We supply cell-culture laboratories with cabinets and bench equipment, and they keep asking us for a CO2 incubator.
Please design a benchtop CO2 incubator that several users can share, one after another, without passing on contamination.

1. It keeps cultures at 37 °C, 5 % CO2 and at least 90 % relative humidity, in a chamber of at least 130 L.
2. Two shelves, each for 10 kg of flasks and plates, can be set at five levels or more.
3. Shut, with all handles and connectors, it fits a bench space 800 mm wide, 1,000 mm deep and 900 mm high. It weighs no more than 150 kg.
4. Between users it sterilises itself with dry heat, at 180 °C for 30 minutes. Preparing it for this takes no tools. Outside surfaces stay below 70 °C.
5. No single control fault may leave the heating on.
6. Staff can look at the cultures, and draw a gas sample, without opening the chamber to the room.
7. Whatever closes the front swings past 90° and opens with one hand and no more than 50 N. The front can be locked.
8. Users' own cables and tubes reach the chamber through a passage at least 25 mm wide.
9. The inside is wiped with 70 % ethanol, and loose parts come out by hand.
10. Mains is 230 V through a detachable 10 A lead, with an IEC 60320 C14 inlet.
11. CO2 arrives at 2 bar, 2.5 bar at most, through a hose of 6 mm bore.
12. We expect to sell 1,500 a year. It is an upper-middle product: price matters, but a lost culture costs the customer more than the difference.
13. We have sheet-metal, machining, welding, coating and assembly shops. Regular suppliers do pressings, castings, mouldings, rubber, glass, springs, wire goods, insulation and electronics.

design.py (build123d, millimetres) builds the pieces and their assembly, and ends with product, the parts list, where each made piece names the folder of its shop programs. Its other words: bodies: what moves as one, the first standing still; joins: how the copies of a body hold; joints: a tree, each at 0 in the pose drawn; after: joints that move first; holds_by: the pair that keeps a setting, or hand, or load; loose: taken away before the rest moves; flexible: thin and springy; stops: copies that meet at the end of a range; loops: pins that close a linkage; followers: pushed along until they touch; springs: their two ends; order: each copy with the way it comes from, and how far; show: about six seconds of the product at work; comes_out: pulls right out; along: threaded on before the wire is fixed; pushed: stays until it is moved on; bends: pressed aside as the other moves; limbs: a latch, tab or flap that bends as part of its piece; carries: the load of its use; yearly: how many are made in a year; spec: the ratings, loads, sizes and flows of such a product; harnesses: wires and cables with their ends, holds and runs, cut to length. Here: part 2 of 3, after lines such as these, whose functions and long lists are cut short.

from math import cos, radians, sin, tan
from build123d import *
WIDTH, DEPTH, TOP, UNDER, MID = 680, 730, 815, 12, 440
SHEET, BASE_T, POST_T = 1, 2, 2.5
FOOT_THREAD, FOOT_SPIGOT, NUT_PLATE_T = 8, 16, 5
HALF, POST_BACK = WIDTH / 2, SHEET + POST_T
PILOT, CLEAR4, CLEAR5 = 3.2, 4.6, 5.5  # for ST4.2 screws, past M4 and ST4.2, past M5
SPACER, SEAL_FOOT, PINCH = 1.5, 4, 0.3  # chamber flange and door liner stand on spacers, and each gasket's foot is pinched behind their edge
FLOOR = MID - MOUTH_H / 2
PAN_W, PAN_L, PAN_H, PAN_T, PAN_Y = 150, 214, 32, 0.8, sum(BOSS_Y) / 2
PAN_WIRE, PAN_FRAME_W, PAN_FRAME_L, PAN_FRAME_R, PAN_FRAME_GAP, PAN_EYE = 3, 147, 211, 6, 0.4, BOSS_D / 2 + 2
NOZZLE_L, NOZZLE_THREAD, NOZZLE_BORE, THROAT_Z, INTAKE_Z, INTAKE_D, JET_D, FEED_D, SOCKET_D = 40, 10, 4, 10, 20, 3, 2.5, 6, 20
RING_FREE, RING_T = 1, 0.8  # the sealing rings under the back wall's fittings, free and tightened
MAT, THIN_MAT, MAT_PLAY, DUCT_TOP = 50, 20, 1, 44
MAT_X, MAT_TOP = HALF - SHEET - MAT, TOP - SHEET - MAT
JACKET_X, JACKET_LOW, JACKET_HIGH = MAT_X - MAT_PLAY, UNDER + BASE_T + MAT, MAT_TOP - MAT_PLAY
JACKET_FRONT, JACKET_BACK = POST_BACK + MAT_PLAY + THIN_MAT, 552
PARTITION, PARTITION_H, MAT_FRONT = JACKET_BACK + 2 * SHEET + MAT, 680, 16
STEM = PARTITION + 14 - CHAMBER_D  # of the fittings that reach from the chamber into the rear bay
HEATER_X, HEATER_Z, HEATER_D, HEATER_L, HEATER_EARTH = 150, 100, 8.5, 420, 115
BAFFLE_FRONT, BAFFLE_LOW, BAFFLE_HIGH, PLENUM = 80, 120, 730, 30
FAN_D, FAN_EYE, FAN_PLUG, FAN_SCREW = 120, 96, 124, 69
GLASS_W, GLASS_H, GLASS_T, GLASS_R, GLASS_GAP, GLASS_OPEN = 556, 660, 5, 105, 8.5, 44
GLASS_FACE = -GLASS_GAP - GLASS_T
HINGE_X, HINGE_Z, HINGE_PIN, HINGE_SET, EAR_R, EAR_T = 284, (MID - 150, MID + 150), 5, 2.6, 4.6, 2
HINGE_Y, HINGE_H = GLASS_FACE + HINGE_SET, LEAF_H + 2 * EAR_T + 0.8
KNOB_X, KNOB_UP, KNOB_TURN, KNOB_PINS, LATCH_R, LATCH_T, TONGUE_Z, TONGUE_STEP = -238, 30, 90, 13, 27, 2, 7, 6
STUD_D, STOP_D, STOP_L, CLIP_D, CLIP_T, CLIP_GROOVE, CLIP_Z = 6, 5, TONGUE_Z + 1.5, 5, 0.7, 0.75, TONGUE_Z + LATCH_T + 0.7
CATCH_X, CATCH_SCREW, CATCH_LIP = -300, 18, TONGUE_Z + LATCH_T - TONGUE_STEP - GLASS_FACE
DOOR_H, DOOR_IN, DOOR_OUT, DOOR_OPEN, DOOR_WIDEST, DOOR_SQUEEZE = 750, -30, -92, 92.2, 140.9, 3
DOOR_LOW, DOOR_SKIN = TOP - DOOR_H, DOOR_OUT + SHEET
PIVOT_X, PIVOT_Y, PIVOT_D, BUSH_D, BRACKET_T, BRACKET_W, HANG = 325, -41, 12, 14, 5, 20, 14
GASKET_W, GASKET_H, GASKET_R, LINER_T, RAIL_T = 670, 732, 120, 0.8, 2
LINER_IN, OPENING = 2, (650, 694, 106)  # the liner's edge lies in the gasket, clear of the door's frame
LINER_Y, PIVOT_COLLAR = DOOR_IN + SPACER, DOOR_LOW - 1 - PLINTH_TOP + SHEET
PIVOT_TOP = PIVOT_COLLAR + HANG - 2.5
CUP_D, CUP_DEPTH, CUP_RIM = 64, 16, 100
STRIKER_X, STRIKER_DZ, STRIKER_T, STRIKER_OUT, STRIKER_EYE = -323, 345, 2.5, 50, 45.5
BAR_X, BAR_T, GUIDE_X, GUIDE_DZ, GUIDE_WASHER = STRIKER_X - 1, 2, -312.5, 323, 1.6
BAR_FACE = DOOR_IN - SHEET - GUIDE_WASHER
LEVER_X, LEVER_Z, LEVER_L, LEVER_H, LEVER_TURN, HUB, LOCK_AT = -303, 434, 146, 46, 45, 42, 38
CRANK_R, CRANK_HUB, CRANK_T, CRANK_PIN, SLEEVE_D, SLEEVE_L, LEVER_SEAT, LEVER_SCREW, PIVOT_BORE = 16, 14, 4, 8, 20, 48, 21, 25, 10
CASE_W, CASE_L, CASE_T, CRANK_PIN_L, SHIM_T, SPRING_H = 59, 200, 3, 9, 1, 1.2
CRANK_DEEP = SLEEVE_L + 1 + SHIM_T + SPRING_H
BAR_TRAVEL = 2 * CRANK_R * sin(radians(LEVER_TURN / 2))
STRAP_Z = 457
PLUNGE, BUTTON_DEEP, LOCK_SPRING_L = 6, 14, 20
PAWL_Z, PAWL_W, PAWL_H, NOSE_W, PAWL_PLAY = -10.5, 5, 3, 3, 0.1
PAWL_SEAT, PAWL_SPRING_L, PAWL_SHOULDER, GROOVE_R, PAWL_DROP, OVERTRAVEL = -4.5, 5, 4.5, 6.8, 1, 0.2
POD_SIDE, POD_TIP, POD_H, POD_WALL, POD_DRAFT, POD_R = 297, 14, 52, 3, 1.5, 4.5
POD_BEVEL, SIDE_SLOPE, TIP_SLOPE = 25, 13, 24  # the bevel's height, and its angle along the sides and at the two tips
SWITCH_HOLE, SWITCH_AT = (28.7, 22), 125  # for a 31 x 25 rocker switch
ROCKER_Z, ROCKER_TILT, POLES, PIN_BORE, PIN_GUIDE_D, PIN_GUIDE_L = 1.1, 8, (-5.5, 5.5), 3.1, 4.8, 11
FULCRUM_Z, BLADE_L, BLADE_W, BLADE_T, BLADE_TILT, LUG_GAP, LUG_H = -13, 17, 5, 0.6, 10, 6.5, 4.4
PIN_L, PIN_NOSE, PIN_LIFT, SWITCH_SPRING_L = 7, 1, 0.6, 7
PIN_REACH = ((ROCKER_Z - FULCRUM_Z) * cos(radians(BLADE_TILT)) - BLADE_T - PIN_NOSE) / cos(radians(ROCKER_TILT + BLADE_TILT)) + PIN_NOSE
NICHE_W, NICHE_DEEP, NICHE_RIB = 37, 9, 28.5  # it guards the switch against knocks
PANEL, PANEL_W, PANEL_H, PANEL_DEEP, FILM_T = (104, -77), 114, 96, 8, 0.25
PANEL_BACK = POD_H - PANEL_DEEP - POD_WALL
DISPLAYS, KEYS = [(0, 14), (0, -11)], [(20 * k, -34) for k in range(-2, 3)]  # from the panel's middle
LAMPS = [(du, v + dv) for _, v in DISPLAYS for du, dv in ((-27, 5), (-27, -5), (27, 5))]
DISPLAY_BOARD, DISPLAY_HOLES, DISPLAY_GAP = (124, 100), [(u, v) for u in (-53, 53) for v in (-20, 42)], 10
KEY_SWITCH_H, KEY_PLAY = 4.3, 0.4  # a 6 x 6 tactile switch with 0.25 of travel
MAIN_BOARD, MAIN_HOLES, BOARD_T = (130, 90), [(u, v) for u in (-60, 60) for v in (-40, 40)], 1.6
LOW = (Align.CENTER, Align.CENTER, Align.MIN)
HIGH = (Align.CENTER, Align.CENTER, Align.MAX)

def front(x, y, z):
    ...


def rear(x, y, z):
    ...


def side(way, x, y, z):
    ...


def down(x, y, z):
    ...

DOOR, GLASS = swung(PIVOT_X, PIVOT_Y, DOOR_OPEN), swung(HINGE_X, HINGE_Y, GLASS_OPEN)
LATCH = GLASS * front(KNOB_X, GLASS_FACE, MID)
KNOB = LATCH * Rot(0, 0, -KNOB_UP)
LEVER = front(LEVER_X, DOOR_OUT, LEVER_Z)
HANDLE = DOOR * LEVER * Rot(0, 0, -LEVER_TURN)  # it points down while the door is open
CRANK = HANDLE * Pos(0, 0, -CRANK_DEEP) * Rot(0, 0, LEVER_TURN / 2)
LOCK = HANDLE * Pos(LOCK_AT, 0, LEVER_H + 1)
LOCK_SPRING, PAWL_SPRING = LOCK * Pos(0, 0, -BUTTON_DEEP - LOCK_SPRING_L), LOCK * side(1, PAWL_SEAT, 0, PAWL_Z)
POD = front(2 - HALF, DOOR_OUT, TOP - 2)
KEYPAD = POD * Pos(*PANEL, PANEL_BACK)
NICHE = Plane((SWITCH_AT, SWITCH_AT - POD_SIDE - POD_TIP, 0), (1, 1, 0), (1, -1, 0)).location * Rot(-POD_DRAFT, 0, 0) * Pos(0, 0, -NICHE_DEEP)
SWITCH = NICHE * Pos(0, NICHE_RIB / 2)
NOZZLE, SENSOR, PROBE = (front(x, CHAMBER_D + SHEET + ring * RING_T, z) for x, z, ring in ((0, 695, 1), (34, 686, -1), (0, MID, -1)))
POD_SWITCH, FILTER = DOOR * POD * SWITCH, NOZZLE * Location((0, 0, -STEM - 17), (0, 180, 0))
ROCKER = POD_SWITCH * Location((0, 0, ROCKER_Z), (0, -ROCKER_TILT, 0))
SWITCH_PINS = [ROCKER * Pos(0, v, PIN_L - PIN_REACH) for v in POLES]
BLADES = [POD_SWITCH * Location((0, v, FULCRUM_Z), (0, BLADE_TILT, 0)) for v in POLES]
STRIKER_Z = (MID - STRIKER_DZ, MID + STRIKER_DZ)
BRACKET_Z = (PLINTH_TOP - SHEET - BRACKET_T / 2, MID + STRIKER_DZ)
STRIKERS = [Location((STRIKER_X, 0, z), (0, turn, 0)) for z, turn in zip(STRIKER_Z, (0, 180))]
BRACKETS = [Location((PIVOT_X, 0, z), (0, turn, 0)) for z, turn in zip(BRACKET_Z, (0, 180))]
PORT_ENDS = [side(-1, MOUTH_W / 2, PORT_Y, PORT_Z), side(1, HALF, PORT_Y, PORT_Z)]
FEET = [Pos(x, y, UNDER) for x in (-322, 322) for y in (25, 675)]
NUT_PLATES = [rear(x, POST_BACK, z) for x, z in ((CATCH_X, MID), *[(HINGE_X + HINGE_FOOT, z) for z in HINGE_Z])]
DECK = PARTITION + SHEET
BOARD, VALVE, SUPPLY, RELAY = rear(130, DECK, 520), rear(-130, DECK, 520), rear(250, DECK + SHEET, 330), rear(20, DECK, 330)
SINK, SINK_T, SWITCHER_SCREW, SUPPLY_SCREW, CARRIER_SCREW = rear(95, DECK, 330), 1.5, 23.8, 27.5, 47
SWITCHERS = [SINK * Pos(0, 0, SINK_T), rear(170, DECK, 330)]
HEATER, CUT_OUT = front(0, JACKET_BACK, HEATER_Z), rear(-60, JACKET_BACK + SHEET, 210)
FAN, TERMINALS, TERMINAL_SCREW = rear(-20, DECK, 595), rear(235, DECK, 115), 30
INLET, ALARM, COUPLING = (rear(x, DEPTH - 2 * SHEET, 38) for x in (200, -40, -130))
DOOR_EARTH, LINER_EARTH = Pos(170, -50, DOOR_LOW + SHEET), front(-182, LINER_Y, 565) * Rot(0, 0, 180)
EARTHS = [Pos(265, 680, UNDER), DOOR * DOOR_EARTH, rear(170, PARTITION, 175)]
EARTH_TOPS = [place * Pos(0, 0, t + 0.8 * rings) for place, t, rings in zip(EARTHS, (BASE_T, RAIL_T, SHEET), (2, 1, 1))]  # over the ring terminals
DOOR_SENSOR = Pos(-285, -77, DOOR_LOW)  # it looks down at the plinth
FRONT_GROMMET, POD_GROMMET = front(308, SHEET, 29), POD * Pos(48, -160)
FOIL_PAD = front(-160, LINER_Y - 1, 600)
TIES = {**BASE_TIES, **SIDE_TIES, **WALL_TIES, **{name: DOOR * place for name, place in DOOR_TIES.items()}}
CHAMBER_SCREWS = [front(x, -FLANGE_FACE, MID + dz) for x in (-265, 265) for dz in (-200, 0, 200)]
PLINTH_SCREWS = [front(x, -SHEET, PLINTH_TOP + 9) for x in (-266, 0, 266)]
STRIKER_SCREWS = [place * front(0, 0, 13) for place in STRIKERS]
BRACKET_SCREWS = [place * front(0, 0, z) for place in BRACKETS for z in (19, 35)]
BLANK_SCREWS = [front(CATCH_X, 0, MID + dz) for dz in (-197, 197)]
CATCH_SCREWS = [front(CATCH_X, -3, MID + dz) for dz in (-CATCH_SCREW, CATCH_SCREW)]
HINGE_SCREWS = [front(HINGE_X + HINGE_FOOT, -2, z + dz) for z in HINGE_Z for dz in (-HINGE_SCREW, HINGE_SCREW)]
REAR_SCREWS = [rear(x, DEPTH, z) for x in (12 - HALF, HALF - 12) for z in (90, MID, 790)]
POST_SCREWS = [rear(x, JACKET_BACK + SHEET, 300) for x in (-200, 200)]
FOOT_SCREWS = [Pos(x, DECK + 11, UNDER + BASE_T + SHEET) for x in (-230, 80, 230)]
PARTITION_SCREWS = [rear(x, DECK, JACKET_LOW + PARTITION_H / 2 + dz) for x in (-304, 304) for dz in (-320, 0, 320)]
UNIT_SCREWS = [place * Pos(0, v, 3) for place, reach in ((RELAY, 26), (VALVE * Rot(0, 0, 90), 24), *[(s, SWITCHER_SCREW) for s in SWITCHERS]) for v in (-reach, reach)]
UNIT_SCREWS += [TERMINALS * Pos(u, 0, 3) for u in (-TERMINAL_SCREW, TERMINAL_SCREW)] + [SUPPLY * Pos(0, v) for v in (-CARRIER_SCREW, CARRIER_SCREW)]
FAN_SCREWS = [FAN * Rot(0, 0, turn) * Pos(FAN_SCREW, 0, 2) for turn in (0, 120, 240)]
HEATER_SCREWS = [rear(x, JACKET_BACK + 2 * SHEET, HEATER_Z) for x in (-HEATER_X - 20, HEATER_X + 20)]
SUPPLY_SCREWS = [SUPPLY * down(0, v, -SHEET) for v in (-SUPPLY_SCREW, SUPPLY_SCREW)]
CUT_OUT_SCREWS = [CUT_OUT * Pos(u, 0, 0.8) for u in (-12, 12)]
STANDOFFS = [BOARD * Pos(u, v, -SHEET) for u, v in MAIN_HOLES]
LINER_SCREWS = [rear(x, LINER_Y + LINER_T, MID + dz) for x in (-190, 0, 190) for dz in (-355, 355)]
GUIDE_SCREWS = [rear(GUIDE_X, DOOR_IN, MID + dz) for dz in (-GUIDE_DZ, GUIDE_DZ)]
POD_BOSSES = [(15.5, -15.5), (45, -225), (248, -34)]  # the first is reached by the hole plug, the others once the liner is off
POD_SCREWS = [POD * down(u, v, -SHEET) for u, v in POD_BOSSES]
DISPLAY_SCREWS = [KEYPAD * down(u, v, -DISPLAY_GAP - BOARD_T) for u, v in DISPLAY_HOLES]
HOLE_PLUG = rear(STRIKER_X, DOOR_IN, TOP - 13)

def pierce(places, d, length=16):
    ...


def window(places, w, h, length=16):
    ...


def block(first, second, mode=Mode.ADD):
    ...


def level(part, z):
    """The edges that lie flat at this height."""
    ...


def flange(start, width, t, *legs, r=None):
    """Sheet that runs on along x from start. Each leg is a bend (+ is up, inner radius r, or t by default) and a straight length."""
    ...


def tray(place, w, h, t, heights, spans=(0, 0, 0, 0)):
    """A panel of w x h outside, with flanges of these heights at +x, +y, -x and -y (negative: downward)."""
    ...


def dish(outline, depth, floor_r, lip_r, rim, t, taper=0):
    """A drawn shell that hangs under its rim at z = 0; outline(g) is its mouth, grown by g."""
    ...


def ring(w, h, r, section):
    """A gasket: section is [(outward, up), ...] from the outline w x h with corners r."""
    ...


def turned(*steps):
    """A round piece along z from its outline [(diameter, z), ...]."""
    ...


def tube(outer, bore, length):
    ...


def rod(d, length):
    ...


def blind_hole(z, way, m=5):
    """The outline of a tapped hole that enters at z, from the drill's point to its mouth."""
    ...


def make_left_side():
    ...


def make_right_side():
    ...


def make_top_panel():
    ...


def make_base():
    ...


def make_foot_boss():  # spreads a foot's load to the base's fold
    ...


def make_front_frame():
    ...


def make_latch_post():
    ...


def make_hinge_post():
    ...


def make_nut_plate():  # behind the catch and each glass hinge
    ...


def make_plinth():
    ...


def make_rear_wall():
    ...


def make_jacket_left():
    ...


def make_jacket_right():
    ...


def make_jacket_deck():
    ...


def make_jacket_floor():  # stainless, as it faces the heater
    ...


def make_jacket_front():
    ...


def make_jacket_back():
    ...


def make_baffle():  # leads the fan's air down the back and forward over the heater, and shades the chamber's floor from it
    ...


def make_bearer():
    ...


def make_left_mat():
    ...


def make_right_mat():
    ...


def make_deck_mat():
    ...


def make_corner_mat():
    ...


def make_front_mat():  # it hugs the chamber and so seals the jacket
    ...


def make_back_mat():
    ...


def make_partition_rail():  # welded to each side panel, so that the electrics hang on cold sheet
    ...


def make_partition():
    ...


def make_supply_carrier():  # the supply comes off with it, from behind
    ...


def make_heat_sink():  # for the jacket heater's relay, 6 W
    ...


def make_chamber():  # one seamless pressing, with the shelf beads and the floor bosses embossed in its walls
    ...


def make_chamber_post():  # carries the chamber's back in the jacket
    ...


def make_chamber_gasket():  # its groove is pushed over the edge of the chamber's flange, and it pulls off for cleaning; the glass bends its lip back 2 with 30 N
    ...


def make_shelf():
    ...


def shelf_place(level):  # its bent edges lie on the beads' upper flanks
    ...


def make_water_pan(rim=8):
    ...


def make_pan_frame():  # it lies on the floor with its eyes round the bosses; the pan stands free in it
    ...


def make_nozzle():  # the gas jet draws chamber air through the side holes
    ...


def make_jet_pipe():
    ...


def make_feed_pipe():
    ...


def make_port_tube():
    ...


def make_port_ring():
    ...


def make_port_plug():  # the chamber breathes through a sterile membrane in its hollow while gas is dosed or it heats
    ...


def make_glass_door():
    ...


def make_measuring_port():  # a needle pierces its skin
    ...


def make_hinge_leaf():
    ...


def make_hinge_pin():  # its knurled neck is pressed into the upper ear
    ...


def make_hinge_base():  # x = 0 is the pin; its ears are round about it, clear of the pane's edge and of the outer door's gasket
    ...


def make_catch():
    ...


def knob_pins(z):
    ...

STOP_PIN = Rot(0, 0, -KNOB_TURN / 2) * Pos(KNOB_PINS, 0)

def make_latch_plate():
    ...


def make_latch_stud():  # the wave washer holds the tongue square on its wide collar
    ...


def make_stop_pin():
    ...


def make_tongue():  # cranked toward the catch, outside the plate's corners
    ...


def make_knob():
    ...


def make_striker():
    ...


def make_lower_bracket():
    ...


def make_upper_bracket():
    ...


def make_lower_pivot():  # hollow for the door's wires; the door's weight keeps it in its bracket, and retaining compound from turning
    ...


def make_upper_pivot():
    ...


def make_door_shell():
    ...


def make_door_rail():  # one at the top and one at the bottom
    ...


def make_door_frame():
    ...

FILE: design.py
def make_liner():
    with BuildPart() as liner:
        with BuildSketch(Plane.XZ.offset(-LINER_Y)):
            with Locations((0, MID)):
                RectangleRounded(GASKET_W - 2 * LINER_IN, GASKET_H - 2 * LINER_IN, GASKET_R - LINER_IN)
            with Locations((KNOB_X, MID)):
                Circle(CUP_D / 2 + 5, mode=Mode.SUBTRACT)
        extrude(amount=-LINER_T)
        pierce(LINER_SCREWS, CLEAR4)
    return liner.part


def make_liner_cup(rim=(CUP_RIM - CUP_D) / 2):
    return dish(lambda g: Circle(CUP_D / 2 + g), CUP_DEPTH, 4, 4, rim, LINER_T, 10)


def make_door_gasket():  # its crown rides on two thin shoulders and gives 3 under 60 N; it is buttoned over the liner's edge, and its inner lip folds back from the liner's screws
    lip, under = DOOR_SQUEEZE - LINER_Y - LINER_T, -LINER_T - SPACER - PINCH  # its foot is pinched under the liner
    return ring(GASKET_W, GASKET_H, GASKET_R, [(0, under), (-1, 16), (-8, 17), (-10, lip), (-15, lip), (-17, 8), (-28, 6.5), (-30, 0), (-26.5, 0), (-26, 5.6), (-15.8, 6.9),
                                               (-13.9, lip - 2), (-11, lip - 2), (-9.1, 15.9), (-2.6, 15), (-3, 2), (-5, 0), (-LINER_IN, 0), (-LINER_IN, -LINER_T), (-6, -LINER_T), (-6, under)])


def make_liner_mat():  # behind the heating foil; wires and lock lie on its cold side
    with BuildPart() as mat:
        with BuildSketch():
            RectangleRounded(*[size - 6 for size in OPENING])
            split(bisect_by=Plane.YZ.offset(GUIDE_X + 10))
            with Locations((LEVER_X, LEVER_Z - MID)):
                RectangleRounded(2 * (SHEET - HALF + CASE_W + 3 - LEVER_X), CASE_L + 10, 6, mode=Mode.SUBTRACT)
            with Locations((KNOB_X - CUP_D / 2, 0)):
                SlotCenterToCenter(CUP_D, CUP_D + 10, mode=Mode.SUBTRACT)
            with Locations((FOIL_PAD.position.X - 52, FOIL_PAD.position.Z - MID - 7)):  # for the terminals
                RectangleRounded(136, 80, 10, mode=Mode.SUBTRACT)
        extrude(amount=THIN_MAT)
    return mat.part


def make_door_mat():
    with BuildPart() as mat:
        block((-255, DOOR_SKIN, 125), (295, DOOR_SKIN + 40, 765))
    return mat.part


def crank_pin():
    return (LEVER * Rot(0, 0, LEVER_TURN / 2) * Pos(CRANK_R, 0)).position


def make_lock_bar():  # drawn locked; its hooks rise into the strikers' eyes, and their ramps draw the door in
    low, high = STRIKER_Z
    nose = 0.2 - STRIKER_EYE

    def hook(z):
        return [(BAR_FACE, z + 2), (nose + 8, z + 9), (nose + DOOR_SQUEEZE + 1, z + 9), (nose, z + 2), (nose, z - 3), (-STRIKER_OUT - 3, z - 3)]

    with BuildPart() as bar:
        with BuildSketch(Plane.YZ.offset(BAR_X)):
            Polygon((-62, low - 12), (BAR_FACE, low - 12), *hook(low), (-STRIKER_OUT - 3, low + 15.5), (BAR_FACE - 4, low + 15.5), (BAR_FACE - 4, high - 1),
                    (BAR_FACE, high - 1), *hook(high), (-62, high - 3), align=None)
        extrude(amount=BAR_T)
        pin = crank_pin()
        add(flange(side(1, BAR_X, BAR_FACE - 4, MID + BAR_TRAVEL / 2), 2 * GUIDE_DZ + 25, BAR_T, (90, 12)))
        block((GUIDE_X, BAR_FACE, pin.Z - 20), (pin.X + 10, BAR_FACE - BAR_T, pin.Z + 20))
        with BuildSketch(Plane.XZ.offset(-BAR_FACE)):
            with Locations(*[(GUIDE_X, MID + dz + BAR_TRAVEL / 2) for dz in (-GUIDE_DZ, GUIDE_DZ)]):
                SlotCenterToCenter(BAR_TRAVEL + 2, 6.4, rotation=90)
            with Locations((pin.X, pin.Z)):
                SlotCenterToCenter(4, CRANK_PIN + 0.3)
        extrude(amount=BAR_T, mode=Mode.SUBTRACT)
    return bar.part


def make_bar_guide():  # ties the frame, on which the bar pulls, to the door's skin
    neck, length = GUIDE_WASHER + BAR_T + 0.4, DOOR_IN - SHEET - DOOR_SKIN
    return turned((6, 0), (6, neck), (10, neck), (10, length), (0, length), *blind_hole(0, 1, 4))


def make_lock_case():  # backs the skin at the lever; the crank stops on the edges of its notch
    with BuildPart() as case:
        add(tray(rear(SHEET - HALF + CASE_W / 2, DOOR_SKIN, LEVER_Z), CASE_W, CASE_L, CASE_T, (24, 0, CRANK_DEEP + CRANK_T - SHEET, 0)))
        pierce([LEVER], SLEEVE_D + 0.2)
        window([LEVER * Pos(CRANK_R + 5, 0, -CRANK_DEEP - CRANK_T / 2)], 12, 2 * CRANK_HUB, CRANK_T + 3)
    return case.part


def make_lever_sleeve():
    return tube(SLEEVE_D, BUSH_D, SLEEVE_L - SHEET)


def make_spindle():  # knurled in the lever
    foot, d = -CRANK_DEEP, PIVOT_D - 0.05
    return turned((0, foot - CRANK_T), (d, foot - CRANK_T), (d, LEVER_SEAT + 1), (d - 2, LEVER_SEAT + 1.6), *blind_hole(LEVER_SEAT + 1.6, -1)[::-1])


def make_crank():  # at each end of its turn one flank lies level
    flank, reach = LEVER_TURN / 2, CRANK_R + 12
    nose = (CRANK_HUB - reach * sin(radians(flank))) / cos(radians(flank))
    with BuildPart() as crank:
        with BuildSketch():
            with BuildLine():
                hub = CenterArc((0, 0), CRANK_HUB, 90 - flank, 180 + 2 * flank)
                Polyline(hub @ 1, (reach, -nose), (reach, nose), hub @ 0)
            make_face()
        extrude(amount=-CRANK_T)
        pierce([Location()], PIVOT_D + 0.1)
        pierce([(CRANK_R, 0)], CRANK_PIN + 0.2)
    return crank.part


def make_crank_pin():
    return rod(CRANK_PIN, CRANK_PIN_L)


def lever_underside():
    with BuildPart() as under:
        with BuildSketch(Plane.XZ):
            Polygon((-200, 0), (LOCK_AT + 14, 0), (LOCK_AT + 24, 30), (200, 30), (200, -40), (-200, -40), align=None)
        extrude(amount=100, both=True)
    return under.part


def make_lever():
    with BuildPart() as lever:
        for inset, mode in ((0, Mode.ADD), (3, Mode.SUBTRACT)):
            with BuildPart(mode=mode) as form:
                with BuildSketch() as outline:
                    RectangleRounded(HUB - 2 * inset, HUB - 2 * inset, 5.5 - inset / 2, rotation=45)
                    with Locations((LEVER_L / 2, 0)):
                        RectangleRounded(LEVER_L - 2 * inset, 27 - 2 * inset, 5.5 - inset / 2)
                    fillet(outline.vertices().sort_by_distance((HUB / 2, 0))[:2], 1.5 + inset)
                extrude(amount=LEVER_H - inset, taper=2)
                if inset:
                    fillet(level(form, LEVER_H - inset), inset / 2)
        add(lever_underside(), mode=Mode.SUBTRACT)
        add(turned((PIVOT_D - 0.1, 0), (18, 0), (20, LEVER_H - 1), (13.5, LEVER_H - 1), (12, LEVER_SCREW), (CLEAR5, LEVER_SCREW), (CLEAR5, LEVER_SEAT + 1.9), (PIVOT_D - 0.1, LEVER_SEAT)))
        fillet(level(lever, LEVER_H - 3).filter_by(lambda edge: edge.is_closed).sort_by(SortBy.LENGTH)[-1], 1.5)
        with Locations((0, 0, LEVER_H)):
            Cylinder(6.75, 2, mode=Mode.SUBTRACT)
        add(turned((0, LEVER_SCREW), (12, LEVER_SCREW), (13.5, LEVER_H - 1), (0, LEVER_H - 1)), mode=Mode.SUBTRACT)
        pierce([(LOCK_AT, 0, LEVER_H)], 16)
    return lever.part


def make_lever_cap():
    with BuildPart() as cap:
        with BuildSketch():
            RectangleRounded(HUB - 3.4, HUB - 3.4, 3.8)
        extrude(amount=3, taper=3)
        add(turned((9, 0), (14.2, 0), (14.2, -1.5), (13.2, -3), (14, -3.4), (14, -4.5), (12.8, -7), (9.4, -7)))  # two rings grip the lever's bore
    return cap.part


# Control pod
def pod_corners(z, wall):
    skirt, bevel = min(z, POD_H - POD_BEVEL) * tan(radians(POD_DRAFT)), max(z - POD_H + POD_BEVEL, 0)
    near, tip = (wall + skirt + bevel * tan(radians(slope)) for slope in (SIDE_SLOPE, TIP_SLOPE))
    far, end = POD_SIDE - tip, POD_TIP + tip - near / cos(radians(45))
    return [(near, -near), (near, -far), (end, -far), (far, -end), (far, -near)]


def make_pod():
    with BuildPart() as pod:
        for inset, mode in ((0, Mode.ADD), (POD_WALL, Mode.SUBTRACT)):
            with BuildPart(mode=mode) as form:
                for z in (0, POD_H - POD_BEVEL, POD_H - inset):
                    with BuildSketch(Plane.XY.offset(z)):
                        fillet(Polygon(*pod_corners(z, inset), align=None).vertices(), POD_R - inset)
                loft(ruled=True)
                fillet(level(form, POD_H - inset), 1.4 if inset else 3)
                with BuildSketch(Plane.XY.offset(POD_H - inset)):
                    with Locations(PANEL):
                        RectangleRounded(PANEL_W + 2 * inset, PANEL_H + 2 * inset, 4 + inset)
                extrude(amount=-PANEL_DEEP, taper=10, mode=Mode.SUBTRACT)
                fillet([edge for z in (0, PANEL_DEEP) for edge in level(form, POD_H - inset - z) if edge in form.edges(Select.LAST)], POD_WALL / 2)
                with BuildSketch(Plane(NICHE).offset(-inset)):
                    low, high = NICHE_W / 2 + inset, NICHE_W / 2 + inset + 1
                    Polygon((-low, -3), (low, -3), (high, POD_H + 3 * inset - POD_WALL), (-high, POD_H + 3 * inset - POD_WALL), align=None)
                    if not inset:
                        with Locations((0, NICHE_RIB + POD_WALL / 2)):
                            Rectangle(2 * NICHE_W, POD_WALL, mode=Mode.SUBTRACT)
                extrude(amount=NICHE_DEEP + 6, taper=-3, mode=Mode.SUBTRACT)
        with BuildSketch():
            with Locations(*POD_BOSSES):
                Circle(4.5)
        extrude(amount=POD_H - POD_WALL, taper=-0.5)
        with Locations(*POD_BOSSES):
            add(turned((0, 0), (5, 0), (5, 8), (4.3, POD_H - POD_WALL), (0, POD_H - POD_WALL)), mode=Mode.SUBTRACT)
        with Locations(Pos(*PANEL, PANEL_BACK)):
            with Locations(*DISPLAY_HOLES):
                add(turned((2.4, -DISPLAY_GAP), (6, -DISPLAY_GAP), (6.3, 1), (0, 1), (0, 0), (2.2, 0)))
            window(DISPLAYS, 39, 18, 2 * POD_WALL)
            window(KEYS, 14, 12, 2 * POD_WALL)
            pierce(LAMPS, 3.2, 2 * POD_WALL)
        window([SWITCH * Rot(POD_DRAFT, 0, 0)], *SWITCH_HOLE, 10)
    return pod.part


def make_display_window():  # one wipeable film over displays and lamps
    with BuildPart() as film:
        with BuildSketch():
            RectangleRounded(PANEL_W - 6, PANEL_H - 6, 2)
            with Locations(*KEYS):
                RectangleRounded(14, 12, 1.5, mode=Mode.SUBTRACT)
        extrude(amount=FILM_T)
    return film.part


def make_keypad():
    with BuildPart() as pad:
        with Locations((0, KEYS[0][1])):
            Box(102, 16, 1, align=HIGH)
        with BuildSketch():
            with Locations(*KEYS):
                RectangleRounded(13, 11, 1.5)
        extrude(amount=POD_WALL + 1.5, taper=3)
        with Locations(*KEYS):
            Cylinder(2, DISPLAY_GAP - KEY_SWITCH_H - KEY_PLAY, align=HIGH)
        with Locations(*[(u + 10, v) for u, v in KEYS[:-1]]):
            Cylinder(2.5, DISPLAY_GAP, align=HIGH)
    return pad.part


def bare_board(size, holes):
    with BuildPart() as board:
        Box(*size, BOARD_T, align=LOW)
        pierce(holes, 3.2)
    return board.part


def make_display_board():
    return bare_board(DISPLAY_BOARD, DISPLAY_HOLES)


def make_main_board():
    return bare_board(MAIN_BOARD, MAIN_HOLES)


# Bought parts
def make_screw(d, length, head, high, point=False):
    tip = [(0.2 * d, -length), (d, 0.8 * d - length)] if point else [(0.77 * d, -length), (d, 0.12 * d - length)]
    with BuildPart() as screw:
        add(turned((0, -length), *tip, (d, 0), (head, 0), (head, high / 2), (0.62 * head, high), (0, high)))
        for turn in (0, 90):
            window([Location((0, 0, high), (0, 0, turn))], head / 2, head / 9, high)
    return screw.part


def make_nut(d, flats, high):
    with BuildPart() as nut:
        with BuildSketch():
            RegularPolygon(flats / 2, 6, major_radius=False)
            Circle(d / 2, mode=Mode.SUBTRACT)
        extrude(amount=high)
    return nut.part


def make_clip():
    with BuildPart() as clip:
        add(tube(11, CLIP_D, CLIP_T))
        block((-2, 0, 0), (2, 6, 1), Mode.SUBTRACT)
    return clip.part


def make_bush():
    return turned((PIVOT_D + 0.03, 1), (20, 1), (20, 0), (BUSH_D, 0), (BUSH_D, -7.2), (BUSH_D - 0.6, -8), (PIVOT_D + 0.03, -8))


def make_grommet(hole, bore, rim, wall):
    return turned((bore, 2), (rim, 2), (rim, 0), (hole, 0), (hole, -wall), (rim, -wall), (rim, -wall - 2), (bore, -wall - 2))


def make_foot():
    with BuildPart() as foot:
        add(turned((0, -UNDER), (25, -UNDER), (25, -8), (14, -6), (FOOT_THREAD, -6), (FOOT_THREAD, 25), (0, 25)))
        with Locations((0, 0, -6)):
            add(make_nut(6, 14, 6))
    return foot.part


def make_supply():
    with BuildPart() as supply:
        Box(51, 78, 28, align=LOW)
        block((-26, 25, 18), (26, 39, 28), Mode.SUBTRACT)  # over its row of five terminals
        pierce([(0, -SUPPLY_SCREW), (0, SUPPLY_SCREW)], 3, 6)
    return supply.part


def make_tie_mount():
    with BuildPart() as mount:
        Box(19, 19, 1.5, align=LOW)
        Box(9, 7, 5, align=LOW)
        block((-2.5, -4, 1.5), (2.5, 4, 3.5), Mode.SUBTRACT)
    return mount.part


def make_door_heater():
    with BuildPart() as foil:
        block((-175, LINER_Y, 140), (265, LINER_Y - 1, 740))
        with Locations(FOIL_PAD):
            Box(20, 50, 9, align=LOW)
    return foil.part


def make_heater():
    step, near, far = 2 * HEATER_X / 3, 60, HEATER_L
    with BuildPart() as heater:
        with BuildLine() as path:
            FilletPolyline(*[(k * step, 0, z) for k, z in ((-1.5, -62), (-1.5, far), (-0.5, far), (-0.5, near), (0.5, near), (0.5, far), (1.5, far), (1.5, -62))], radius=40)
        with BuildSketch(Plane((-HEATER_X, 0, -62))):
            Circle(HEATER_D / 2)
        sweep(path=path.wire())
        block((-HEATER_X - 30, -15, -SHEET), (HEATER_X + 30, 15, -2 * SHEET))
        pierce([HEATER.inverse() * screw for screw in HEATER_SCREWS], CLEAR4)
        with Locations(*[(x, 0, -SHEET) for x in (-HEATER_X, HEATER_X, HEATER_EARTH)]):
            Box(6.3, 0.8, 71, align=HIGH)
    return heater.part


def make_fan_motor():  # on a flange, with an insulating plug that fills the hole in mat and jacket
    with BuildPart() as motor:
        add(turned((6.1, JACKET_BACK - DECK), (FAN_PLUG, JACKET_BACK - DECK), (FAN_PLUG, 0), (2 * FAN_SCREW + 12, 0), (2 * FAN_SCREW + 12, 2), (30, 2), (30, 14), (6.1, 14)))
        with Locations((0, 0, 14)):
            Box(62, 62, 42, align=LOW)
        pierce([FAN.inverse() * screw for screw in FAN_SCREWS], CLEAR4)
    return motor.part

def make_fan_wheel():
    back = JACKET_BACK - DECK - 3
    with BuildPart() as wheel:
        add(turned((0, back - 1), (FAN_D, back - 1), (FAN_D, back), (6, back), (6, 13), (0, 13)))
        with Locations((0, 0, back)), PolarLocations(FAN_D / 2 - 11, 12):
            Box(20, 1, PLENUM - 6, align=HIGH)
    return wheel.part


def make_fitting(d, flats, high, stem, *front_part):
    """It screws into a nut on the chamber's back, from inside, and so comes out by the door."""
    with BuildPart() as fitting:
        add(turned((0, -STEM), (stem - 2, -STEM), (stem, 3 - STEM), (stem, -d - 2), (d, -d - 2), (d, SHEET), *front_part))
        with Locations((0, 0, SHEET)):
            add(make_nut(d - 2, flats, high))
    return fitting.part


def make_pivot_sleeve():
    low, top, bore = -BRACKET_T - 2, PIVOT_TOP, PIVOT_BORE - 1.2
    return turned((bore, low + 0.6), (bore + 0.6, low), (PIVOT_BORE + 0.05, low), (PIVOT_BORE + 0.05, top), (11.5, top), (11.5, top + 1.5), (bore + 1.6, top + 1.5), (bore, top + 0.5))


def make_unit(w, h, high, reach):
    """A potted or cased unit on a base with two screw holes."""
    with BuildPart() as unit:
        Box(w, 2 * reach + 12, 3, align=LOW)
        Box(w, h, high, align=LOW)
        with Locations((0, -reach, 3), (0, reach, 3)):
            Box(11, 12, high, align=LOW, mode=Mode.SUBTRACT)
        pierce([(0, -reach), (0, reach)], 4.5)
    return unit.part


def make_valve():
    with BuildPart() as valve:
        add(make_unit(60, 34, 30, 24), rotation=(0, 0, 90))
        with Locations((0, 12, 30)):
            Cylinder(12, 32, align=LOW)
        with Locations(front(0, 0, 16)):
            Cylinder(6, 84)
    return valve.part


def make_filter():
    with BuildPart() as housing:
        add(turned((5.92, -14), (12, -14), (12, 0), (24, 3), (24, 30), (12, 33), (12, 50), (0, 50), (0, 0), (5.92, 0)))
        with Locations(side(1, 0, 0, 43)):
            Cylinder(6, 20, align=LOW)
    return housing.part


def make_cut_out():
    with BuildPart() as switch:
        with BuildSketch():
            SlotOverall(32, 12)
        extrude(amount=0.8)
        Cylinder(7.5, 13, align=LOW)
        with Locations((0, -6, 13), (0, 6, 13)):
            Box(6.3, 0.8, 9, align=LOW)
        pierce([(-12, 0), (12, 0)], 3.4)
    return switch.part


def make_inlet():  # IEC 60320 C14
    with BuildPart() as inlet:
        Box(31, 36, 3, align=LOW)
        Box(27.1, 31.6, 24, align=HIGH)
        with BuildSketch(Plane.XZ):
            Polygon((13.2, -BASE_T - 0.1), (14.7, -BASE_T - 0.1), (13.2, -9), align=None)
            mirror(about=Plane.YZ)
        extrude(amount=4, both=True)
        with BuildSketch(Plane.XY.offset(3)):
            Polygon((-12.3, -3.3), (12.3, -3.3), (12.3, 8.3), (7.3, 13.3), (-7.3, 13.3), (-12.3, 8.3), align=None)
        extrude(amount=-16.5, mode=Mode.SUBTRACT)
        with BuildSketch(Plane.XY.offset(3)):  # round the fuse's drawer
            with Locations((0, -10.2)):
                Rectangle(24, 8)
                Rectangle(23, 7, mode=Mode.SUBTRACT)
        extrude(amount=-1.5, mode=Mode.SUBTRACT)
        with Locations((-7, 3), (7, 3), (0, 7)):
            Box(2, 4, 14, align=HIGH)
            Box(0.8, 6.3, 32, align=HIGH)
    return inlet.part


def make_switch_housing():
    with BuildPart() as housing:
        Box(31, 25, 2.2, align=LOW)
        Box(28.2, 21.7, 17, align=HIGH)
        with BuildSketch(Plane.XZ):
            Polygon((14, -3.1), (14.9, -3.1), (14, -11), align=None)
            mirror(about=Plane.YZ)
        extrude(amount=5, both=True)
        window([(0, 0)], 26.2, 20.3, 11)
        pierce([front(0, 0, ROCKER_Z)], 1.3, 21.2)
        with Locations(*[(u, v, -17) for u in (0, 10) for v in POLES]):
            Box(0.8, 6.3, 9, align=HIGH)
        dip = BLADE_L / 2 * sin(radians(BLADE_TILT))
        for v in POLES:  # a cell with the middle tab's knife edge, and the outer tab's contact over the blade's end
            with Locations((0, v, FULCRUM_Z - dip)):
                Box(BLADE_L + 0.4, BLADE_W + 0.4, -FULCRUM_Z, align=LOW, mode=Mode.SUBTRACT)
            with BuildSketch(Plane(front(0, v, FULCRUM_Z))):
                Polygon((0, 0), (-0.8, -dip), (0.8, -dip), align=None)
            extrude(amount=BLADE_W / 2, both=True)
            with Locations(Location((0, v, FULCRUM_Z), (0, -BLADE_TILT, 0)) * Pos(BLADE_L / 2, 0, BLADE_T)):
                Box(3, BLADE_W, 0.8, align=LOW)
    return housing.part


def make_switch_rocker():
    with BuildPart() as rocker:
        with BuildSketch(Plane.XZ):
            Polygon((-12.5, -2), (12.5, -2), (12.5, 3.2), (0, 1.4), (-12.5, 3.2), align=None)
        extrude(amount=10, both=True)
        with Locations(front(0, 0, 0)):
            Cylinder(0.6, 21.1)
        with Locations(*[(0, v) for v in POLES]):  # a guide for each pole's plunger and spring
            Cylinder(PIN_GUIDE_D / 2, PIN_GUIDE_L, align=HIGH)
            with Locations((0, 0, PIN_L + SWITCH_SPRING_L - PIN_REACH)):
                Cylinder(PIN_BORE / 2, PIN_REACH, align=HIGH, mode=Mode.SUBTRACT)
    return rocker.part


def make_switch_plunger():  # its nose slides along the blade and throws it over as it passes the knife edge
    d = PIN_BORE - 0.1
    with BuildPart() as plunger:
        add(turned((0, 0), (d, 0), (d, 2 - PIN_L), (2 * PIN_NOSE, PIN_NOSE - PIN_L), (0, PIN_NOSE - PIN_L)))
        with Locations((0, 0, PIN_NOSE - PIN_L)):
            Sphere(PIN_NOSE)
    return plunger.part


def make_switch_spring():  # 0.4 wire, 8 active coils, 9 free
    return tube(2.8, 2, SWITCH_SPRING_L)


def make_contact_blade():  # by its lugs the rocker also forces a stuck contact open
    with BuildPart() as blade:
        Box(BLADE_L, BLADE_W, BLADE_T, align=LOW)
        with GridLocations(LUG_GAP + BLADE_T, 1, 2, 1):
            Box(BLADE_T, BLADE_W / 2, LUG_H, align=LOW)
    return blade.part


def make_push_lock():  # the pawl runs in a groove, whose end keeps the plunger in, and drops into a window when the bolt is home
    stop, seat, half = -BUTTON_DEEP - PLUNGE, -BUTTON_DEEP - LOCK_SPRING_L, (NOSE_W + PAWL_PLAY) / 2
    with BuildPart() as barrel:
        add(turned((6.1, -42), (16, -42), (16, -8), (17, -3.1), (16, -3.1), (16, 0), (19, 0), (18, 1.5), (12.1, 1.5), (12.1, stop), (10, stop), (10, seat), (6.1, seat)))
        block((0, -half, PAWL_Z + (PAWL_H + PAWL_PLAY) / 2), (GROOVE_R, half, PAWL_Z - PLUNGE), Mode.SUBTRACT)
        window([side(1, GROOVE_R, 0, PAWL_Z - PLUNGE)], 2 * half, PAWL_H + 2 * OVERTRAVEL, GROOVE_R)
    return barrel.part


def make_lock_plunger():
    with BuildPart() as plunger:
        add(turned((0, 2 - LEVER_H), (6, 2 - LEVER_H), (6, -BUTTON_DEEP), (12, -BUTTON_DEEP), (12, 7.5), (0, 7.5)))
        with Locations(side(1, PAWL_SEAT, 0, PAWL_Z)):  # for the pawl and its spring
            Box(PAWL_W + PAWL_PLAY, PAWL_H + PAWL_PLAY, GROOVE_R - PAWL_SEAT, align=LOW, mode=Mode.SUBTRACT)
    return plunger.part


def make_lock_pawl():  # its shoulders land on the barrel's bore
    with BuildPart() as pawl:
        for width, end in ((PAWL_W, PAWL_SHOULDER), (NOSE_W, GROOVE_R)):
            block((PAWL_SEAT + PAWL_SPRING_L, -width / 2, -PAWL_H / 2), (end, width / 2, PAWL_H / 2))
    return pawl.part


def make_lock_spring():  # 0.7 wire, 8 active coils, 28.5 free
    return tube(9, 7.6, LOCK_SPRING_L)


def make_pawl_spring():  # 0.3 wire, 8 active coils, 7.5 free
    return tube(2.6, 2, PAWL_SPRING_L)


def make_strap():
    with BuildPart() as strap:
        with BuildSketch():
            RectangleRounded(30, 38, 5)
        extrude(amount=5)
        with BuildSketch(Plane.XY.offset(5)):
            RectangleRounded(24, 32, 3)
        extrude(amount=-1, mode=Mode.SUBTRACT)
        with BuildSketch(Plane.XY.offset(2.5)):
            with Locations((-35, 0)):
                RectangleRounded(48, 23, 3)
        extrude(amount=1.5)
    return strap.part


def make_strap_catch():
    with BuildPart() as catch:
        with BuildSketch():
            RectangleRounded(30, 44, 5)
        extrude(amount=10, taper=15)
        block((-20, -13, 1), (20, 13, 7.5), Mode.SUBTRACT)
    return catch.part


if __name__ == "__main__":
    sheet_screw, small_screw, knob_screw = make_screw(4.2, 9.5, 8, 3.4, True), make_screw(2.9, 9.5, 5.5, 2.4, True), make_screw(2.2, 9.5, 4.2, 1.8, True)
    m3_screw, m4_screw, m5_screw = make_screw(3, 6, 5.6, 2.4), make_screw(4, 8, 8, 3.1), make_screw(5, 12, 9.5, 3.7)
    m3_short, m4_short, m4_long, m5_nut = make_screw(3, 3, 5.6, 2.4), make_screw(4, 6, 8, 3.1), make_screw(4, 12, 8, 3.1), make_nut(5, 8, 4.7)
    bearer, deck_mat, shelf, port_ring, rail = make_bearer(), make_deck_mat(), make_shelf(), make_port_ring(), make_door_rail()
    leaf, hinge_base, hinge_pin, striker, guide, bush = make_hinge_leaf(), make_hinge_base(), make_hinge_pin(), make_striker(), make_bar_guide(), make_bush()
    foot, foot_boss, nut_plate, fitting_ring, guide_washer = make_foot(), make_foot_boss(), make_nut_plate(), tube(14, NOZZLE_THREAD, RING_FREE), tube(12, 6.4, GUIDE_WASHER)
    fitting_nut, sensor_nut, standoff, switcher = make_nut(10, 16, 5), make_nut(12, 17, 4), tube(4.2, 3, 10), make_unit(45, 58, 23, SWITCHER_SCREW)
    panel_nut, earth_nut, insert, tie_mount = make_nut(12, 18, 6), make_nut(4, 7, 3.2), turned((4, 0), (5, 0), (5, -8), (4, -8)), make_tie_mount()
    earth_stud, earth_washer = turned((0, 0), (4, 0), (4, 11.5), (3.1, 12), (0, 12)), tube(8, 4.3, 0.9)
    chamber_post, corner_mat, partition_rail, spacer = make_chamber_post(), make_corner_mat(), make_partition_rail(), tube(9, 4.6, SPACER)
    switch_plunger, switch_spring, blade = make_switch_plunger(), make_switch_spring(), make_contact_blade()
    assembly = Compound(children=[
        Location() * make_base(),  # Base-1
        Location() * make_left_side(),  # Left side-1
        Location() * make_right_side(),  # Right side-1
        Location() * make_top_panel(),  # Top panel-1
        Location() * make_front_frame(),  # Front frame-1
        Location() * make_latch_post(),  # Latch post-1
        Location() * make_hinge_post(),  # Hinge post-1
        Location() * make_plinth(),  # Plinth-1
        Location() * make_rear_wall(),  # Rear wall-1
        *[place * foot for place in FEET],  # Foot
        *[place * foot_boss for place in FEET],  # Foot boss
        *[place * nut_plate for place in NUT_PLATES],  # Nut plate
        Location() * make_jacket_left(),  # Jacket left-1
        Location() * make_jacket_right(),  # Jacket right-1
        Pos(0, 0, JACKET_LOW) * make_jacket_floor(),  # Jacket floor-1
        Location((0, 0, JACKET_HIGH), (0, 180, 0)) * make_jacket_deck(),  # Jacket deck-1
        Location() * make_jacket_front(),  # Jacket front-1
        Location() * make_baffle(),  # Baffle-1
        Location() * make_jacket_back(),  # Jacket back-1
        *[place * bearer for place in (Pos(0, 200, HEATER_Z - HEATER_D / 2), Pos(0, 380, FLOOR - SHEET))],  # Bearer
        Location() * make_left_mat(),  # Left mat-1
        Location() * make_right_mat(),  # Right mat-1
        *[Pos(0, 0, z) * deck_mat for z in (JACKET_LOW - MAT, MAT_TOP)],  # Deck mat
        *[Pos(way * (MAT_X + 23), 0, MAT_TOP) * corner_mat for way in (-1, 1)],  # Corner mat
        front(0, JACKET_FRONT, MID) * make_front_mat(),  # Front mat-1
        *[rear(way * (HALF - SHEET), PARTITION - SHEET, JACKET_LOW + PARTITION_H / 2) * Rot(0, 0, turn) * partition_rail for way, turn in ((-1, 0), (1, 180))],  # Partition rail
        Location() * make_back_mat(),  # Back mat-1
        Location() * make_partition(),  # Partition-1
        HEATER * make_heater(),  # Jacket heater-1
        FAN * make_fan_motor(),  # Fan motor-1
        FAN * make_fan_wheel(),  # Fan wheel-1
        CUT_OUT * make_cut_out(),  # Thermal cut-out-1
        Location() * make_chamber(),  # Chamber-1
        *[screw * down(0, 0, -SHEET) * spacer for screw in CHAMBER_SCREWS],  # Chamber spacer
        *[screw * down(0, 0, -SHEET) * chamber_post for screw in POST_SCREWS],  # Chamber post
        front(0, 0, MID) * make_chamber_gasket(),  # Chamber gasket-1
        *[shelf_place(level) * shelf for level in (4, 5)],  # Shelf
        Pos(0, PAN_Y, FLOOR + PAN_H) * make_water_pan(),  # Water pan-1
        Pos(0, PAN_Y, FLOOR + PAN_WIRE / 2) * make_pan_frame(),  # Pan frame-1
        NOZZLE * make_nozzle(),  # Nozzle-1
        NOZZLE * Pos(0, 0, -2) * make_jet_pipe(),  # Jet pipe-1
        NOZZLE * down(0, 0, -2) * make_feed_pipe(),  # Feed pipe-1
        FILTER * make_filter(),  # Gas filter-1
        PROBE * make_fitting(NOZZLE_THREAD, 14, 5, 6, (9, SHEET), (9, 6), (4, 6), (4, 34), (0, 34)),  # Temperature probe-1
        *[place * Pos(0, 0, z - RING_FREE / 2) * fitting_ring for place, z in ((NOZZLE, RING_T / 2), (PROBE, SHEET - RING_T / 2))],  # Fitting ring
        *[place * fitting_nut for place in (NOZZLE * Pos(0, 0, RING_T + SHEET), PROBE * down(0, 0, -RING_T))],  # Fitting nut
        SENSOR * make_fitting(SOCKET_D, 24, 1.5, 16, (19, SHEET), (19, 2.5), (12.05, 2.5), (12.05, -17.5), (0, -17.5)),  # Sensor socket-1
        SENSOR * Pos(0, 0, SHEET - (RING_T + RING_FREE) / 2) * tube(24, SOCKET_D, RING_FREE),  # Socket ring-1
        SENSOR * down(0, 0, -RING_T) * make_nut(20, 30, 10),  # Socket nut-1
        SENSOR * turned((0, -17), (11, -17), (12, -16), (12, 2.5), (24, 2.5), (24, 55), (21, 57), (0, 57)),  # CO2 sensor-1
        PORT_ENDS[0] * down(0, 0, -SHEET) * make_port_tube(),  # Port tube-1
        *[place * port_ring for place in PORT_ENDS],  # Port ring
        PORT_ENDS[0] * Pos(0, 0, 4) * make_port_plug(),  # Port plug-1
        PORT_ENDS[0] * Pos(0, 0, 3) * rod(25, 3),  # Vent membrane-1
        GLASS * front(0, -GLASS_GAP, MID) * make_glass_door(),  # Glass door-1
        GLASS * front(0, GLASS_FACE, MID) * make_measuring_port(),  # Measuring port-1
        *[GLASS * front(HINGE_X, HINGE_Y, z) * leaf for z in HINGE_Z],  # Hinge leaf
        *[front(HINGE_X, 0, z) * hinge_base for z in HINGE_Z],  # Hinge base
        *[Pos(HINGE_X, HINGE_Y, z + HINGE_H / 2) * hinge_pin for z in HINGE_Z],  # Hinge pin
        front(CATCH_X, 0, MID) * make_catch(),  # Catch-1
        LATCH * make_latch_plate(),  # Latch plate-1
        LATCH * make_latch_stud(),  # Latch stud-1
        LATCH * STOP_PIN * Pos(0, 0, 0.2) * make_stop_pin(),  # Stop pin-1
        KNOB * Pos(0, 0, TONGUE_Z) * make_tongue(),  # Tongue-1
        LATCH * Pos(0, 0, TONGUE_Z + LATCH_T) * tube(12, 6.4, 0.5),  # Wave washer-1
        LATCH * Pos(0, 0, CLIP_Z + CLIP_GROOVE - CLIP_T) * make_clip(),  # Latch clip-1
        KNOB * Pos(0, 0, TONGUE_Z + LATCH_T) * make_knob(),  # Knob-1
        *[KNOB * pin * down(0, 0, 0) * knob_screw for pin in knob_pins(TONGUE_Z)],  # Knob screw
        *[place * striker for place in STRIKERS],  # Striker
        *[screw * down(0, 0, -POST_BACK - STRIKER_T) * m5_nut for screw in STRIKER_SCREWS],  # Striker nut
        BRACKETS[0] * make_lower_bracket(),  # Lower bracket-1
        BRACKETS[1] * make_upper_bracket(),  # Upper bracket-1
        Pos(PIVOT_X, PIVOT_Y, BRACKET_Z[0] + BRACKET_T / 2) * make_lower_pivot(),  # Lower pivot-1
        Pos(PIVOT_X, PIVOT_Y, BRACKET_Z[0] + BRACKET_T / 2) * make_pivot_sleeve(),  # Pivot sleeve-1
        Pos(PIVOT_X, PIVOT_Y, BRACKET_Z[1] + BRACKET_T / 2) * make_upper_pivot(),  # Upper pivot-1
        DOOR * make_door_shell(),  # Door shell-1
        *[DOOR * place * rail for place in (Pos(0, 0, DOOR_LOW + SHEET), Location((0, 0, TOP - SHEET), (0, 180, 0)))],  # Door rail
        *[DOOR * place * bush for place in (down(PIVOT_X, PIVOT_Y, DOOR_LOW), Pos(PIVOT_X, PIVOT_Y, TOP), LEVER, LEVER * down(0, 0, -SLEEVE_L))],  # Bush
        DOOR * make_door_frame(),  # Door frame-1
        DOOR * make_liner(),  # Liner-1
        DOOR * rear(KNOB_X, LINER_Y + 2 * LINER_T, MID) * make_liner_cup(),  # Liner cup-1
        DOOR * LINER_EARTH * flange(Location(), 6.3, 0.8, (0, 8), (45, 5), (-45, 9)),  # Earth tab-1
        DOOR * make_door_heater(),  # Door heater-1
        DOOR * rear(0, LINER_Y + LINER_T, MID) * make_door_gasket(),  # Door gasket-1
        *[DOOR * screw * down(0, 0, -LINER_T) * spacer for screw in LINER_SCREWS],  # Liner spacer
        DOOR * front(0, LINER_Y - 1, MID) * make_liner_mat(),  # Liner mat-1
        DOOR * make_door_mat(),  # Door mat-1
        DOOR * HOLE_PLUG * turned((0, 1.5), (9, 1.5), (13, 0.6), (13, 0), (9.9, 0), (9.9, -1.1), (10.6, -1.1), (9, -4), (0, -4)),  # Hole plug-1
        DOOR * Pos(0, 0, -BAR_TRAVEL) * make_lock_bar(),  # Lock bar-1
        *[DOOR * screw * down(0, 0, -SHEET) * guide for screw in GUIDE_SCREWS],  # Bar guide
        *[DOOR * screw * down(0, 0, -SHEET) * guide_washer for screw in GUIDE_SCREWS],  # Guide washer
        DOOR * make_lock_case(),  # Lock case-1
        DOOR * LEVER * down(0, 0, -SHEET) * make_lever_sleeve(),  # Lever sleeve-1
        HANDLE * make_spindle(),  # Spindle-1
        CRANK * turned((24.6, 0), (25, 0), (25, 0.7), (12.6, SPRING_H), (12.2, SPRING_H), (12.2, SPRING_H - 0.7)),  # Spindle washer-1
        CRANK * Pos(0, 0, SPRING_H) * tube(18, 12.1, SHIM_T),  # Spindle shim-1
        CRANK * make_crank(),  # Crank-1
        CRANK * down(CRANK_R, 0, 0) * make_crank_pin(),  # Crank pin-1
        HANDLE * Pos(0, 0, 1) * make_lever(),  # Lever-1
        HANDLE * Location((0, 0, LEVER_H + 1), (0, 0, 45)) * make_lever_cap(),  # Lever cap-1
        LOCK * make_push_lock(),  # Push lock-1
        LOCK * make_lock_plunger(),  # Lock plunger-1
        LOCK_SPRING * make_lock_spring(),  # Lock spring-1
        LOCK * Pos(0, 0, PAWL_Z) * make_lock_pawl(),  # Lock pawl-1
        PAWL_SPRING * make_pawl_spring(),  # Pawl spring-1
        DOOR * side(-1, -HALF, -55, STRAP_Z) * make_strap(),  # Strap-1
        side(-1, -HALF, 16, STRAP_Z) * make_strap_catch(),  # Strap catch-1
        DOOR * POD * make_pod(),  # Pod-1
        DOOR * KEYPAD * Pos(0, 0, POD_WALL) * make_display_window(),  # Display window-1
        DOOR * KEYPAD * make_keypad(),  # Keypad-1
        DOOR * KEYPAD * Pos(0, 0, -DISPLAY_GAP - BOARD_T) * make_display_board(),  # Display board-1
        POD_SWITCH * make_switch_housing(),  # Mains switch-1
        ROCKER * make_switch_rocker(),  # Mains rocker-1
        *[place * switch_plunger for place in SWITCH_PINS],  # Switch plunger
        *[place * switch_spring for place in SWITCH_PINS],  # Switch spring
        *[place * blade for place in BLADES],  # Contact blade
        DOOR * POD_GROMMET * make_grommet(30, 24, 35, SHEET),  # Pod grommet-1
        FRONT_GROMMET * make_grommet(16, 7.5, 21, BASE_T),  # Front grommet-1
        DOOR * DOOR_SENSOR * Pos(0, 0, -4) * rod(12, 35),  # Door sensor-1
        *[DOOR * DOOR_SENSOR * place * sensor_nut for place in (down(0, 0, 0), Pos(0, 0, SHEET))],  # Door sensor nut
        BOARD * Pos(0, 0, 9) * make_main_board(),  # Main board-1
        *[place * standoff for place in STANDOFFS],  # Standoff
        SUPPLY * make_supply(),  # Power supply-1
        SUPPLY * make_supply_carrier(),  # Supply carrier-1
        TERMINALS * Rot(0, 0, 90) * make_unit(22, 48, 16, TERMINAL_SCREW),  # Terminal block-1
        SINK * make_heat_sink(),  # Heat sink-1
        RELAY * make_unit(32, 38, 36, 26),  # Safety relay-1
        *[place * switcher for place in SWITCHERS],  # Solid state relay
        VALVE * make_valve(),  # Gas valve-1
        INLET * make_inlet(),  # Mains inlet-1
        COUPLING * turned((0, -28), (11, -28), (11, -12), (12, -12), (12, 0), (18, 0), (18, 6), (16, 6), (16, 24), (8, 24), (8, 6), (0, 6)),  # Gas coupling-1
        ALARM * turned((0, -14), (12, -14), (12, 0), (16, 0), (16, 2), (12, 2), (12, 8), (9, 8), (9, 0), (0, 0)),  # Alarm socket-1
        *[place * down(0, 0, -BASE_T) * panel_nut for place in (COUPLING, ALARM)],  # Panel nut
        *[place * earth_stud for place in EARTHS],  # Earth stud
        *[place * earth_washer for place in EARTH_TOPS],  # Earth washer
        *[place * Pos(0, 0, 0.9) * earth_nut for place in EARTH_TOPS],  # Earth nut
        *[place * tie_mount for place in TIES.values()],  # Tie mount
        *[place * m4_short for place in CHAMBER_SCREWS],  # Chamber screw
        *[place * sheet_screw for place in PLINTH_SCREWS],  # Plinth screw
        *[place * sheet_screw for place in PARTITION_SCREWS + FOOT_SCREWS],  # Partition screw

        *[place * sheet_screw for place in UNIT_SCREWS + FAN_SCREWS + HEATER_SCREWS],  # Unit screw
        *[place * sheet_screw for place in REAR_SCREWS],  # Rear screw
        *[DOOR * place * sheet_screw for place in LINER_SCREWS],  # Liner screw
        *[DOOR * POD * down(*at, 0) * insert for at in POD_BOSSES],  # Pod insert
        *[DOOR * place * m4_screw for place in POD_SCREWS],  # Pod screw
        *[place * small_screw for place in CUT_OUT_SCREWS],  # Cut-out screw
        *[DOOR * place * small_screw for place in DISPLAY_SCREWS],  # Display screw
        *[place * Pos(0, 0, 10 + BOARD_T) * m3_screw for place in STANDOFFS],  # Board screw
        *[place * m3_short for place in SUPPLY_SCREWS],  # Supply screw
        *[place * m4_long for place in CATCH_SCREWS],  # Catch screw
        *[place * m4_long for place in HINGE_SCREWS],  # Hinge screw
        *[DOOR * place * m4_screw for place in GUIDE_SCREWS],  # Guide screw
        *[place * m5_screw for place in STRIKER_SCREWS + BRACKET_SCREWS],  # Bracket screw
        *[place * m5_screw for place in POST_SCREWS],  # Post screw
        *[place * m5_screw for place in BLANK_SCREWS],  # Blanking screw
        down(PIVOT_X, PIVOT_Y, BRACKET_Z[1] - BRACKET_T / 2) * m5_screw,  # Pivot screw, thread lock-1
        HANDLE * Pos(0, 0, LEVER_SCREW + 1) * m5_screw,  # Lever screw, thread lock-1
    ])
